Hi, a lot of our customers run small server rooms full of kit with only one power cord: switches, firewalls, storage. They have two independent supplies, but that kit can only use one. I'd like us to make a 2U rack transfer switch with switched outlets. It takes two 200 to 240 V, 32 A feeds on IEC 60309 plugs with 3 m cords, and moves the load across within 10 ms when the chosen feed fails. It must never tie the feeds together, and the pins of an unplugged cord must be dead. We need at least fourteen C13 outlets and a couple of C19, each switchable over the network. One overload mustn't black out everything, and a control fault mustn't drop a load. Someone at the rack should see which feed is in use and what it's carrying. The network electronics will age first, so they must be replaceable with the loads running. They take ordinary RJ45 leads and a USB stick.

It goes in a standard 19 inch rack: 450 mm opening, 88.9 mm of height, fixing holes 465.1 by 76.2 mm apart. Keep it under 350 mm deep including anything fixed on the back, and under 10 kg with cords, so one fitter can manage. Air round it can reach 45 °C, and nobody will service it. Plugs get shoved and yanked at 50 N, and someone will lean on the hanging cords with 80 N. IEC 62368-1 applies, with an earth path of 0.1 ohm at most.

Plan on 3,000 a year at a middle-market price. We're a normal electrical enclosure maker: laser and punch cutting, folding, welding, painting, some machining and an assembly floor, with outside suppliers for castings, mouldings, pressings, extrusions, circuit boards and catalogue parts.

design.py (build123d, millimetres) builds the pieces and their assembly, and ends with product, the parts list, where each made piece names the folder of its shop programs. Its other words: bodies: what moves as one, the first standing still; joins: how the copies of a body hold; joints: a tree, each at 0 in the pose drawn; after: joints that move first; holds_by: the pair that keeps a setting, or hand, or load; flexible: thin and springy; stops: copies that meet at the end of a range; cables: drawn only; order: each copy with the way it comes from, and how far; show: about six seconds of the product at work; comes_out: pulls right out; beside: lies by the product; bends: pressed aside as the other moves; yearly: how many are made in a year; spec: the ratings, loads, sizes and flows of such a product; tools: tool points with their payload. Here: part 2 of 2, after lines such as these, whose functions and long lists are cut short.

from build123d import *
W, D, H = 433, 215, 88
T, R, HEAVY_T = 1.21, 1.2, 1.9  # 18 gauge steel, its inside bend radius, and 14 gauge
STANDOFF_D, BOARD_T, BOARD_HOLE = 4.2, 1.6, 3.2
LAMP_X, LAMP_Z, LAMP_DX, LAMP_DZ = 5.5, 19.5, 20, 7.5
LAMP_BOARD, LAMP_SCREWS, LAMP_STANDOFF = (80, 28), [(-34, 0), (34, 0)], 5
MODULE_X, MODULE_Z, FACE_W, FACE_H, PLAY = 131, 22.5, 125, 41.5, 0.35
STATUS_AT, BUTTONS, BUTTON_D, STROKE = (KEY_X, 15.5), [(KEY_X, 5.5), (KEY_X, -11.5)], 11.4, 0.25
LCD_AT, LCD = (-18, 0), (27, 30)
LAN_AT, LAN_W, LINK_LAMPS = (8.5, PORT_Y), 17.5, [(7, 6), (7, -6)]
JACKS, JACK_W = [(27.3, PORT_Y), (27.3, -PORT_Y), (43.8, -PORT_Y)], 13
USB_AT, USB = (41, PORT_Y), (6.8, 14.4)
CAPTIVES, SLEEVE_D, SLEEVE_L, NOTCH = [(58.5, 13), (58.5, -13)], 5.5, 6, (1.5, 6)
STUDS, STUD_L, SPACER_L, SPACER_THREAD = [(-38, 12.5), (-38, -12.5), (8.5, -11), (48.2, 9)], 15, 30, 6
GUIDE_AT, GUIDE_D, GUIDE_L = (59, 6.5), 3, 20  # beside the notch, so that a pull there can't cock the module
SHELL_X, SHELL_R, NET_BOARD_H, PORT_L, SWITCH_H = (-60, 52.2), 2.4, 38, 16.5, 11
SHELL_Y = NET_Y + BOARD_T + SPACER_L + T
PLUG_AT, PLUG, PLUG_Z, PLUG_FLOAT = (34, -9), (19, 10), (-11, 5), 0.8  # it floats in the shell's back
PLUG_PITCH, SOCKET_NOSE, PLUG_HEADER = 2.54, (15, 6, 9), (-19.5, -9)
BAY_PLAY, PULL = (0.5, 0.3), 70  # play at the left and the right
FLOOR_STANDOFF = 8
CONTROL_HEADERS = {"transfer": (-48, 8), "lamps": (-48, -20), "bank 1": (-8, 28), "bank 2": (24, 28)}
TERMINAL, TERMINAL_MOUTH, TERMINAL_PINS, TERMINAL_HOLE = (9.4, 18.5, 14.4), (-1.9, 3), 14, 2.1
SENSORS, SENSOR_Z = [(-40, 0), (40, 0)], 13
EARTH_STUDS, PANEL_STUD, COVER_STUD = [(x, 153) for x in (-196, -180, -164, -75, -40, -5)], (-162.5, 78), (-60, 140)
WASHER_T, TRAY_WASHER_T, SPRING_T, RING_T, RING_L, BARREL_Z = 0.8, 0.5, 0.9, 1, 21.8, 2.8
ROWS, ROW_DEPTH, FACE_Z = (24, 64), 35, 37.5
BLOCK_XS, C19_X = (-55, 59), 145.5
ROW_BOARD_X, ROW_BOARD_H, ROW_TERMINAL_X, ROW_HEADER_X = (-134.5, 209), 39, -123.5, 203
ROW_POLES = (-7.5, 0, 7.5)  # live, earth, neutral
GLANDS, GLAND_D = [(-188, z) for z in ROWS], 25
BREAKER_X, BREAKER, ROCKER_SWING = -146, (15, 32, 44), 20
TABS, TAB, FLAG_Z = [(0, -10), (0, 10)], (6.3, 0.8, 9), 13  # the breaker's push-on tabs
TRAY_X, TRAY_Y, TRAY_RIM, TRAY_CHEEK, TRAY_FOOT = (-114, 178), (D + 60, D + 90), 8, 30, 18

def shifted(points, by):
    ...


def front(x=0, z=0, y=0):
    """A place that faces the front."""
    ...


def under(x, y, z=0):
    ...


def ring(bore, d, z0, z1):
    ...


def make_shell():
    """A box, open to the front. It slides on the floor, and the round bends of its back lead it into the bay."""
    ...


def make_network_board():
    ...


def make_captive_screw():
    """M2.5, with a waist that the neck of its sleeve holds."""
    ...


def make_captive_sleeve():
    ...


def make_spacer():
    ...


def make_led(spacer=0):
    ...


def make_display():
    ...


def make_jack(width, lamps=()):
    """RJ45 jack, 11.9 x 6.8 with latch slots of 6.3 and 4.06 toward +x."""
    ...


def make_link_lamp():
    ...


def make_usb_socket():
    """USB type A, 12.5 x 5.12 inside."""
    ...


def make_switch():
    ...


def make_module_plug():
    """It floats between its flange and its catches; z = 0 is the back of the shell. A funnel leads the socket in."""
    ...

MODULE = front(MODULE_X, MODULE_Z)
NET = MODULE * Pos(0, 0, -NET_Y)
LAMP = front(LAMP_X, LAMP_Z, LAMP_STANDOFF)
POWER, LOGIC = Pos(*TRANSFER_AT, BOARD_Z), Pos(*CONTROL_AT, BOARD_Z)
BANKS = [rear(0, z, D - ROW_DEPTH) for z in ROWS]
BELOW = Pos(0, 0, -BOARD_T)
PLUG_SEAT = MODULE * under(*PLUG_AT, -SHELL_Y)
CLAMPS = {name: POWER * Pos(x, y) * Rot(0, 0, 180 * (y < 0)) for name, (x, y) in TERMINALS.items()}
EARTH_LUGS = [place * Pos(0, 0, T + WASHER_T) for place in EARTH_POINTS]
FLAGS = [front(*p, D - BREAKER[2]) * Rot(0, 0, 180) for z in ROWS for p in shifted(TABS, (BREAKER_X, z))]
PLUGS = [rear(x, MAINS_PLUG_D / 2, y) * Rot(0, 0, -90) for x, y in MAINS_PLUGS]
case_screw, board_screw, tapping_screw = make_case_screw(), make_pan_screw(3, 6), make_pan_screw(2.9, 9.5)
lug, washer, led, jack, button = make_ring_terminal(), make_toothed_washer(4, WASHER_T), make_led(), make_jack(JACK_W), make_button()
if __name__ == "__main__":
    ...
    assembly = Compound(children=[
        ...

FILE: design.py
        *[MODULE * Pos(*p) * make_captive_sleeve() for p in CAPTIVES],  # Captive screw sleeve
        *[MODULE * Pos(*p) * make_captive_screw() for p in CAPTIVES],  # Captive screw
        NET * BELOW * make_network_board(),  # Network board-1
        NET * Pos(*LCD_AT) * make_display(),  # LCD display-1
        NET * Pos(*STATUS_AT) * make_led(STUD_L - 4),  # Status LED-1
        NET * Pos(*LAN_AT) * make_jack(LAN_W, LINK_LAMPS),  # Ethernet jack-1

        *[NET * Pos(*p, PORT_L) * make_link_lamp() for p in shifted(LINK_LAMPS, LAN_AT)],  # Link LED
        *[NET * Pos(*p) * jack for p in JACKS],  # RJ45 jack
        NET * Pos(*USB_AT) * make_usb_socket(),  # USB socket-1
        *[NET * Pos(*p) * make_switch() for p in BUTTONS],  # Tactile switch
        *[NET * Pos(*p) * ring(0, 3.5, 1.5, SWITCH_H) for p in BUTTONS],  # Switch plunger
        *[MODULE * Pos(*p, -T) * button for p in BUTTONS],  # Button
        MODULE * make_shell(),  # Module shell-1
        PLUG_SEAT * make_module_plug(),  # Module plug-1
        *[NET * under(*p, -BOARD_T) * make_spacer() for p in STUDS],  # Shell spacer
        *[MODULE * under(*p, -SHELL_Y) * board_screw for p in STUDS],  # Shell screw
    ])


def copies(name, last, first=1):
    return [f"{name}-{i}" for i in range(first, last + 1)]


def made(folder, material, finish):
    return {"folder": folder, "material": material, "finish": finish}


def bought(name, material, finish, grams, *threads):
    """Each thread: male, diameter, pitch and the z of its two ends."""
    entry = {"bought": name, "material": material, "finish": finish, "grams": grams}
    if threads:
        entry["threads"] = [{"male": male, "d": d, "pitch": pitch, "from": [0, 0, z0], "to": [0, 0, z1]} for male, d, pitch, z0, z1 in threads]
    return entry


def put(names, way, travel=30):
    return {"put": [names] if isinstance(names, str) else names, "from": way, "travel": travel}


def cable(d, colour, *places, on="frame"):
    """A cable that runs along the z of each place."""
    return {"d": d, "finish": colour, "through": [[on, p.position, Plane(p).z_dir] for p in places]}


def at(x, y, z, way):
    return Location(Plane((x, y, z), z_dir=way))


def into(place):
    return place * Rot(180, 0, 0)


def barrel(lug):
    return lug * Pos(0, RING_L - 4, BARREL_Z) * Rot(-90, 0, 0)


def down_to(barrel):
    """A wire drops from above and turns into a ring terminal."""
    return barrel * Pos(0, -14, 16) * Rot(-90, 0, 0), into(barrel)


def pushed_in(name):
    """A wire drops from above into a power terminal."""
    return [into(CLAMPS[name] * Pos(*TERMINAL_MOUTH, z)) for z in (TERMINAL[2] + 12, TERMINAL[2] - 9)]


def back(places):
    """The same way, from its other end."""
    return [into(place) for place in places[::-1]]


def header(board, x, y):
    return board * Pos(x, y, 9)


TOP, BOTTOM, FRONT, REAR, LEFT, RIGHT = (0, 0, 1), (0, 0, -1), (0, -1, 0), (0, 1, 0), (-1, 0, 0), (1, 0, 0)
GREY, LIVE, NEUTRAL, EARTH, RIBBON = "#5f616d paint", "brown plastic", "blue plastic", "#8fb82e plastic", "light grey plastic"
BARRELS = [barrel(lug) for lug in EARTH_LUGS]
cables = []
for i, feed in enumerate("AB"):
    entry, plug, x = front(*GLANDS[i], D - 9), PLUGS[i], EARTH_STUDS[i][0]
    cables += [cable(15, "black rubber", into(plug), front(*GLANDS[i], D + 30), entry),
               cable(4.6, LIVE, entry * Pos(3, 2), at(-168 + 18 * i, 132, 46 + 30 * i, RIGHT), *pushed_in("L" + feed)),
               cable(4.6, NEUTRAL, entry * Pos(-3, 2), at(-190, 110, 48 + 26 * i, FRONT), at(-166 + 18 * i, 44, 54 + 20 * i, RIGHT), *pushed_in("N" + feed)),
               cable(4.6, EARTH, entry * Pos(0, -3), at(-205, 165, 38 + 22 * i, FRONT), at(-204 + 4 * i, 148 - 8 * i, 28 + 8 * i, BOTTOM),
                     at(x - 3, 168, 17, REAR), *down_to(BARRELS[i]))]  # a slack loop, so that it breaks last
for i, bank in enumerate(BANKS):
    live, earth, neutral = (into(bank * under(ROW_TERMINAL_X, y, -BOARD_T - 12)) for y in ROW_POLES)
    line, load = (flag * Pos(3, 0, FLAG_Z) * Rot(0, 90, 0) for flag in FLAGS[2 * i:2 * i + 2])
    sensor, z = (POWER * Pos(*SENSORS[i], SENSOR_Z)).position, ROWS[i]
    cables += [cable(4, LIVE, *back(pushed_in(f"L{i + 1}")), at(sensor.X + 16, 92, 45, BOTTOM), at(*sensor, LEFT), at(sensor.X - 16, 86, 44, TOP),
                     at(-140, 106, 56 + 8 * i, LEFT), at(-172, 146, z - 2, REAR), into(line)),  # its bare end passes the transformer
               cable(4, LIVE, load, at(-164, 148, z + 8, FRONT), at(-140, 139, z + 7, RIGHT), live),
               cable(4, NEUTRAL, *back(pushed_in(f"N{i + 1}")), at(-70 + 8 * i, 85, 52 + 18 * i, REAR), at(-108, 141, z - 2, LEFT), neutral),
               cable(4, EARTH, *back(down_to(BARRELS[3 + i])), earth),
               cable(5, RIBBON, header(LOGIC, *CONTROL_HEADERS[f"bank {i + 1}"]), into(header(bank * under(0, 0, -BOARD_T), ROW_HEADER_X, 0)))]
cables += [cable(4, EARTH, BARRELS[6], at(-163, 196, 44, FRONT), *down_to(BARRELS[2])),  # it bonds the rear panel
           cable(4, EARTH, BARRELS[7], at(20, 148, 62, BOTTOM), at(-15, 153, 40, LEFT), *down_to(BARRELS[5]))]  # and this the cover
cables += [cable(5, RIBBON, header(LOGIC, *CONTROL_HEADERS["transfer"]), at(10, 84, 60, LEFT), into(header(POWER, 0, 0))),
           cable(4, RIBBON, header(LOGIC, *CONTROL_HEADERS["lamps"]), at(58, 62, 46, LEFT), at(10, 26, 40, LEFT), into(header(LAMP * under(0, 0, -BOARD_T), -LAMP_DX / 2, 0))),
           cable(4, RIBBON, header(NET * under(*PLUG_HEADER, -BOARD_T), 0, 0), at(MODULE_X + 8, 32, MODULE_Z + 2, RIGHT), PLUG_SEAT * Pos(0, 0, PLUG_Z[0]), on="module")]

ON_NETWORK_BOARD = ["LCD display-1", "Status LED-1", "Ethernet jack-1", "USB socket-1", *copies("RJ45 jack", 3), *copies("Tactile switch", 2)]
ON_LAMP_BOARD = [*copies("Path LED", 4), "Standby LED-1"]
ON_TRANSFER_BOARD = copies("Power terminal", 8) + copies("Current transformer", 2)
ON_BANK = {n: copies("Socket contact", 8 * n, 8 * n - 7) + copies("C19 contact", 3 * n, 3 * n - 2)
           + copies("Neutral rail", 2 * n, 2 * n - 1) + copies("Earth rail", 2 * n, 2 * n - 1) for n in (1, 2)}
BEHIND_BANK = {n: [f"Terminal block-{n}", f"Live rail-{n}"] for n in (1, 2)}

OUTLETS = {n: {f"C13 block-{2 * n - 1}": copies("Light pipe", 9 * n - 5, 9 * n - 8), f"C13 block-{2 * n}": copies("Light pipe", 9 * n - 1, 9 * n - 4),
               f"C19 body-{n}": [f"Light pipe-{9 * n}"]} for n in (1, 2)}
EARTH_STACK = ("Toothed washer", "Earth ring terminal", "Spring washer", "Earth nut")  # the rings are crimped on their wires
CASE_SCREW = bought("undercut flat head screw M3 x 6, cross recess, head 5.5 x 0.9", "steel", "blackened steel", 0.4, (True, 3, 0.5, -0.9, -6))
CAPTIVE, SWITCH = "flush captive panel screw M2.5 with clinch sleeve", "tact push switch, 6 square, 11 high, 12 V 50 mA, 1.6 N"
LAN, TRIP, GLAND = "RJ45 jack, vertical, shielded, with magnetics and two LEDs", "circuit breaker 16 A 250 V, guarded rocker switch, snap-in", "cable gland M25 x 1.5, cable 9 to 17 mm, nylon"
CORD = "mains plug IEC 60309 32 A 2P+E 250 V, on 3.05 m of cord 3 x 6 mm2"
TURNS = 3200  # degrees until a captive screw is free, and stops at its sleeve's neck

product = {
    "name": "2U rack automatic transfer switch PDU",
    "yearly": 3000,
    "pieces": {
        "Chassis": made("chassis", "steel DC01", GREY),
        "Cover": made("cover", "steel DC01", GREY),
        "Rear panel": made("rear_panel", "steel DC01", GREY),
        "Cord tray": made("cord_tray", "steel DC01", GREY),
        "Rack bracket": made("rack_bracket", "steel DC01", GREY),
        "Faceplate": made("faceplate", "steel DC01", GREY),
        "Module bay": made("bay", "galvanised steel DX51D", "zinc steel"),
        "Module shell": made("shell", "galvanised steel DX51D", "zinc steel"),
        "Finger strip": {**made("finger_strip", "phosphor bronze", "tin"), "flexible": True},
        "Overlay": made("overlay", "PC", "#656773 plastic"),
        "Insulator": made("insulator", "PC V0", "black plastic"),
        "Button": made("button", "ABS", "#7b7d88 plastic"),
        "C13 block": made("c13_block", "PC V0", "black plastic"),
        "C19 body": made("c19_body", "PC V0", "black plastic"),
        "Light pipe": made("light_pipe", "PC V0", "clear"),
        "Socket contact": made("contact", "brass C260", "tin"),
        "C19 contact": made("c19_contact", "brass C260", "tin"),
        "Live rail": made("live_rail", "copper", "tin"),
        "Neutral rail": made("rail", "brass C260", "tin"),
        "Earth rail": made("rail", "brass C260", "tin"),
        **{f"{name.title()} board": made(f"{name}_board", "FR4", "green") for name in ("transfer", "control", "outlet", "lamp", "network")},
        **dict.fromkeys(("Cover screw", "Floor screw", "Side screw"), CASE_SCREW),
        **dict.fromkeys(("Tray screw", "Board screw", "Shell screw"), {"bought": "ISO7045 M3x6"}),
        **dict.fromkeys(("Outlet screw", "Panel screw"), {"bought": "TAPPING 2.9x9.5"}),

        "Earth screw": {"bought": "ISO7045 M4x8"},
        "Earth ring terminal": bought("crimp ring terminal M4, 4-6 mm2", "copper, tinned", "tin", 1.7),
        "Lamp screw": {"bought": "ISO7045 M3x5"},
        "Lamp standoff": {"bought": f"STANDOFF M3x{LAMP_STANDOFF}"},
        "Floor standoff": {"bought": f"STANDOFF M3x{FLOOR_STANDOFF}"},
        "Earth stud": {"bought": "STUD M4x10"},
        "Clinch nut": {"bought": "CLINCH M4"},
        "Earth nut": {"bought": "ISO4032 M4"},
        "Toothed washer": bought("toothed lock washer DIN 6797 A M4", "steel", "zinc steel", 0.2),
        "Tray washer": bought("toothed lock washer DIN 6797 A M3", "steel", "zinc steel", 0.06),
        "Spring washer": bought("spring lock washer M4, DIN 127 B, 4.1 x 7.6 x 0.9", "steel", "zinc steel", 0.2),
        "Push-on terminal": bought("insulated flag push-on terminal, spring clip for a 6.3 x 0.8 tab, 4 mm2, 24 A", "pa6", "yellow plastic", 1.5),
        "Weld stud": bought("tapped weld standoff M3, 5 x 15", "steel", "steel", 1.9, (False, 3, 0.5, 0, 6)),
        "Guide pin": bought(f"pointed weld pin {GUIDE_D} x {GUIDE_L}", "stainless steel", "stainless steel", 1.1),
        "Shell spacer": bought(f"male-female hexagon standoff M3 x {SPACER_L}", "brass", "brass", 6.7,
                               (True, 3, 0.5, -0.75, -SPACER_THREAD), (False, 3, 0.5, SPACER_L, SPACER_L - SPACER_THREAD)),
        "Captive screw sleeve": bought(CAPTIVE, "stainless steel", "stainless steel", 0.8),
        "Captive screw": bought(CAPTIVE, "stainless steel", "#8a8c96 paint", 0.3, (True, 2.5, 0.45, -SLEEVE_L, -9.5)),
        "Path LED": bought("LED 3 mm, green, 20 mA", "epoxy", "#d4e23c plastic", 0.1),
        "Standby LED": bought("LED 3 mm, green, 20 mA", "epoxy", "#c9cbcf plastic", 0.1),
        "Status LED": bought("LED 3 mm, green, 20 mA, on an 11 mm spacer", "epoxy", "#d4e23c plastic", 0.2),
        "LCD display": bought("colour TFT LCD 1.5 inch, 3.3 V 0.1 W, on a carrier with pins", "glass", "#08090b plastic", 7),
        "Ethernet jack": {**bought(LAN, "brass", "nickel", 5), "inside": "black plastic"},
        "Link LED": bought(LAN, "epoxy", "#a9c93a plastic", 0.02),
        "RJ45 jack": bought("RJ45 jack, vertical, 8P8C", "PBT", "#302d36 plastic", 2.5),
        "USB socket": {**bought("USB A socket, vertical", "brass", "nickel", 2), "inside": "black plastic"},
        "Tactile switch": bought(SWITCH, "pa6", "black plastic", 0.3),
        "Switch plunger": bought(SWITCH, "pom", "black plastic", 0.1),
        "Module plug": bought(f"blind-mate connector 2 x 5, 2.54 pitch, snap-in panel plug on a lead, float {PLUG_FLOAT}", "PBT", "black plastic", 4),
        "Module socket": bought("blind-mate board connector 2 x 5, 2.54 pitch, angled socket", "PBT", "black plastic", 2),
        "Power terminal": bought("board terminal block, 1 pole, 6 mm2, 41 A, push-in", "pa6", "green plastic", 4),
        "Terminal block": bought("board terminal block, 3 poles at 7.5, 41 A, push-in", "pa6", "green plastic", 12),
        "Current transformer": bought("current transformer 30 A 1000:1, board pins", "PBT", "black plastic", 14),
        "Circuit breaker": bought(TRIP, "pa6", "black plastic", 34),
        "Breaker rocker": bought(TRIP, "pa6", "red plastic", 2),
        "Cable gland": bought(GLAND, "pa6", "black plastic", 19, (True, GLAND_D, 1.5, 0, -9)),
        "Gland locknut": bought(GLAND, "pa6", "black plastic", 3, (False, GLAND_D, 1.5, 0, 6)),
        "Mains plug": bought(CORD, "pa6", "#1f57b5 plastic", 1510),
        "Plug earth pin": bought(CORD, "brass", "nickel", 20),
        "Plug pin": bought(CORD, "brass", "nickel", 10),
    },
    "bodies": {
        "frame": [],
        "module": ["Faceplate-1", "Network board-1", "Module plug-1", "Module shell-1", *ON_NETWORK_BOARD, *copies("Link LED", 2),
                   *copies("Weld stud", 4), "Guide pin-1", *copies("Shell spacer", 4), *copies("Shell screw", 4), *copies("Captive screw sleeve", 2)],
        **{f"screw {n}": [f"Captive screw-{n}"] for n in (1, 2)},
        **{f"button {n}": [f"Button-{n}", f"Switch plunger-{n}"] for n in (1, 2)},  # the cap only lies on the stem
        **{f"rocker {n}": [f"Breaker rocker-{n}"] for n in (1, 2)},
    },
    "joins": [
        # standoffs, studs and the nut are clinched in before the powder coat
        *[[c, "Chassis-1", "press"] for c in copies("Floor standoff", 12) + copies("Lamp standoff", 2) + copies("Earth stud", 6)],
        *[[c, "Rear panel-1", "press"] for c in ("Earth stud-7", "Clinch nut-1")],
        ["Earth stud-8", "Cover-1", "press"],
        ["Module plug-1", "Module shell-1", "snap"],
        *[[c, "Rear panel-1", "snap"] for c in copies("Circuit breaker", 2)],
        *[[f"Push-on terminal-{2 * n - i}", f"Circuit breaker-{n}", "clamp"] for n in (1, 2) for i in (0, 1)],
        *[[c, "Faceplate-1", "press"] for c in copies("Captive screw sleeve", 2)],
        *[[c, "Faceplate-1", "weld"] for c in copies("Weld stud", 4) + ["Guide pin-1"]],  # by capacitor discharge, which leaves the face unmarked
        *[[c, "Network board-1", "solder"] for c in ON_NETWORK_BOARD],
        *[[c, "Lamp board-1", "solder"] for c in ON_LAMP_BOARD],
        *[[c, "Transfer board-1", "solder"] for c in ON_TRANSFER_BOARD],
        *[[c, f"Outlet board-{n}", "solder"] for n in (1, 2) for c in ON_BANK[n] + BEHIND_BANK[n]],
        ["Module socket-1", "Control board-1", "solder"],
        ["Overlay-1", "Chassis-1", "glue"],  # both films are self-adhesive
        ["Insulator-1", "Chassis-1", "glue"],
        ["Finger strip-1", "Module bay-1", "glue"],  # on conductive tape
    ],
    "bends": [["Finger strip-1", "Module shell-1"]],
    "joints": [
        {"name": "module", "type": "slide", "on": "frame", "moves": "module", "at": MODULE.position, "axis": FRONT, "range": [0, PULL],
         "comes_out": True, "after": {"screw 1": TURNS, "screw 2": TURNS}},
        # the screws' thread is in the bay; once off it they stay captive and travel with the module
        *[{"name": f"screw {n}", "type": "screw", "on": "module", "moves": f"screw {n}", "at": (MODULE * Pos(*p)).position, "axis": FRONT,
           "pitch": 0.45, "range": [0, TURNS], "comes_out": True} for n, p in enumerate(CAPTIVES, 1)],
        *[{"name": f"button {n}", "type": "slide", "on": "module", "moves": f"button {n}", "at": (MODULE * Pos(*p)).position, "axis": REAR,
           "range": [0, STROKE]} for n, p in enumerate(BUTTONS, 1)],
        *[{"name": f"breaker {n}", "type": "hinge", "on": "frame", "moves": f"rocker {n}", "at": [BREAKER_X, D, z], "axis": LEFT,
           "range": [0, ROCKER_SWING], "holds_by": [f"Circuit breaker-{n}", f"Breaker rocker-{n}"]} for n, z in enumerate(ROWS, 1)],
    ],
    "stops": [
        {"joint": "module", "at": 0, "between": ["Captive screw sleeve-1", "Module bay-1"]},
        *[{"joint": f"button {n}", "at": STROKE, "between": [f"Switch plunger-{n}", f"Tactile switch-{n}"]} for n in (1, 2)],
    ],
    "cables": cables,
    "beside": copies("Rack bracket", 2),  # the installer fits each with four M4 x 8 screws on toothed washers, which aren't drawn
    "order": [
        {"put": ["Chassis-1"]},
        put(copies("Floor standoff", 12) + copies("Earth stud", 6), BOTTOM),
        put(copies("Lamp standoff", 2), FRONT),
        {"group": "lamps", "steps": [{"put": ["Lamp board-1"]}, put(ON_LAMP_BOARD, FRONT)]},
        put("@lamps", REAR, 12),
        put(copies("Lamp screw", 2), REAR),
        {"group": "bay", "steps": [{"put": ["Module bay-1"]}, put("Finger strip-1", BOTTOM, 50)]},
        put("@bay", TOP, 100),
        put(copies("Floor screw", 4), BOTTOM),
        {"group": "control", "steps": [{"put": ["Control board-1"]}, put("Module socket-1", TOP)]},
        {"put": ["@control"], "path": [[0, 15, 0], [0, 0, 100]]},
        put("Insulator-1", TOP, 70),
        {"group": "transfer", "steps": [{"put": ["Transfer board-1"]}, put(ON_TRANSFER_BOARD, TOP)]},
        put("@transfer", TOP, 40),
        put(copies("Board screw", 12), TOP, 100),
        # the pipes drop into their outlets, which lie face down, and the board is lowered onto them
        *[{"group": body, "steps": [{"put": [body]}, put(pipes, FRONT)]} for n in (1, 2) for body, pipes in OUTLETS[n].items()],
        *[{"group": f"bank {n}", "steps": [
            {"put": [f"Outlet board-{n}"]},
            put(BEHIND_BANK[n], FRONT),
            put(ON_BANK[n], REAR),
            *[put(f"@{body}", REAR, 40) for body in OUTLETS[n]],
            put(copies("Outlet screw", 6 * n, 6 * n - 5), FRONT)]} for n in (1, 2)],
        {"group": "rear", "steps": [
            {"put": ["Rear panel-1"]},
            put("Earth stud-7", REAR),
            put("Clinch nut-1", FRONT),
            *[put(f"{name}-7", FRONT) for name in EARTH_STACK],
            put("@bank 1", FRONT, 40),
            put("@bank 2", FRONT, 40),
            put(copies("Panel screw", 12), REAR),
            put(copies("Cable gland", 2), REAR),
            put(copies("Gland locknut", 2), FRONT),
            *[put([f"Circuit breaker-{n}", f"Breaker rocker-{n}"], REAR, 60) for n in (1, 2)],
            put(copies("Push-on terminal", 4), FRONT),
            put("Toothed washer-9", REAR),
            put("Earth screw-1", REAR)]},
        put("@rear", REAR, 70),
        put(copies("Floor screw", 7, 5), BOTTOM),
        put("Side screw-1", LEFT),
        put("Side screw-2", RIGHT),
        put(copies("Mains plug", 2) + copies("Plug earth pin", 2) + copies("Plug pin", 4), TOP, 100),  # its cord goes in through the gland
        *[put(copies(name, 6), TOP, 100) for name in EARTH_STACK],
        {"group": "cover", "steps": [{"put": ["Cover-1"]}, put("Earth stud-8", TOP), *[put(f"{name}-8", BOTTOM) for name in EARTH_STACK]]},
        put("@cover", TOP),
        put(copies("Cover screw", 9), TOP),
        put(copies("Rack bracket", 2), TOP),
        put("Cord tray-1", REAR),
        put(copies("Tray washer", 4), REAR),
        put(copies("Tray screw", 4), REAR),
        put("Overlay-1", FRONT),
        {"group": "network", "steps": [
            {"put": ["Network board-1"]},
            put(ON_NETWORK_BOARD + copies("Link LED", 2) + copies("Switch plunger", 2), FRONT),
            put(copies("Button", 2), FRONT)]},
        {"group": "shell", "steps": [{"put": ["Module shell-1"]}, put("Module plug-1", REAR)]},
        {"group": "module", "steps": [
            {"put": ["Faceplate-1"]},
            put(copies("Weld stud", 4) + ["Guide pin-1"], REAR),
            put(copies("Captive screw sleeve", 2) + copies("Captive screw", 2), FRONT),
            put("@network", REAR),
            put(copies("Shell spacer", 4), REAR),
            put("@shell", REAR, PULL),
            put(copies("Shell screw", 4), REAR)]},
        put("@module", FRONT, PULL),
    ],
    "show": [
        {"light": True, "seconds": 0.8},
        *[{"move": {f"button {n}": depth}, "seconds": 0.25} for n in (1, 2) for depth in (STROKE, 0)],
        {"move": {"screw 1": TURNS, "screw 2": TURNS}, "seconds": 1},
        {"move": {"module": PULL}, "seconds": 1.2},
        {"move": {"module": 0}, "seconds": 1.2},
        {"move": {"screw 1": 0, "screw 2": 0}, "seconds": 1},
    ],
    "spec": {
        "size": [W, None, H], "grams": 7800, "volts": 230, "watts": 7400, "ip": 20,
        "mates": [["Ethernet jack-1", "RJ45 jack"], ["RJ45 jack-1", "RJ45 jack"], ["Mains plug-1", "IEC 60309 32"],
                  ["C13 block-1", "C13"], ["C19 body-1", "C19"], ["Rack bracket-1", "rack 19 2U"]],
        "swap": {"pull": FRONT, "grip": "Faceplate-1", "tools": True, "undo": copies("Captive screw", 2)},
        "loads": [*[{"on": "Cord tray-1", "newtons": 100, "way": way, "at": [sum(TRAY_X) / 2, sum(TRAY_Y) / 2, (H + TRAY_RIM) / 2]} for way in (BOTTOM, REAR)],
                  *[{"on": "C13 block-2", "newtons": 60, "way": way, "at": [BLOCK_XS[1], D + 2.5, ROWS[0]]} for way in (FRONT, REAR)]],
        "amps": {"Neutral rail-1": 16, "Live rail-1": 16},
        "floats": {"Module plug-1": PLUG_FLOAT},
        "live": dict.fromkeys(copies("Live rail", 2) + copies("Neutral rail", 4) + copies("Socket contact", 16) + [f"C19 contact-{n}" for n in (1, 3, 4, 6)], 230),
    },
}
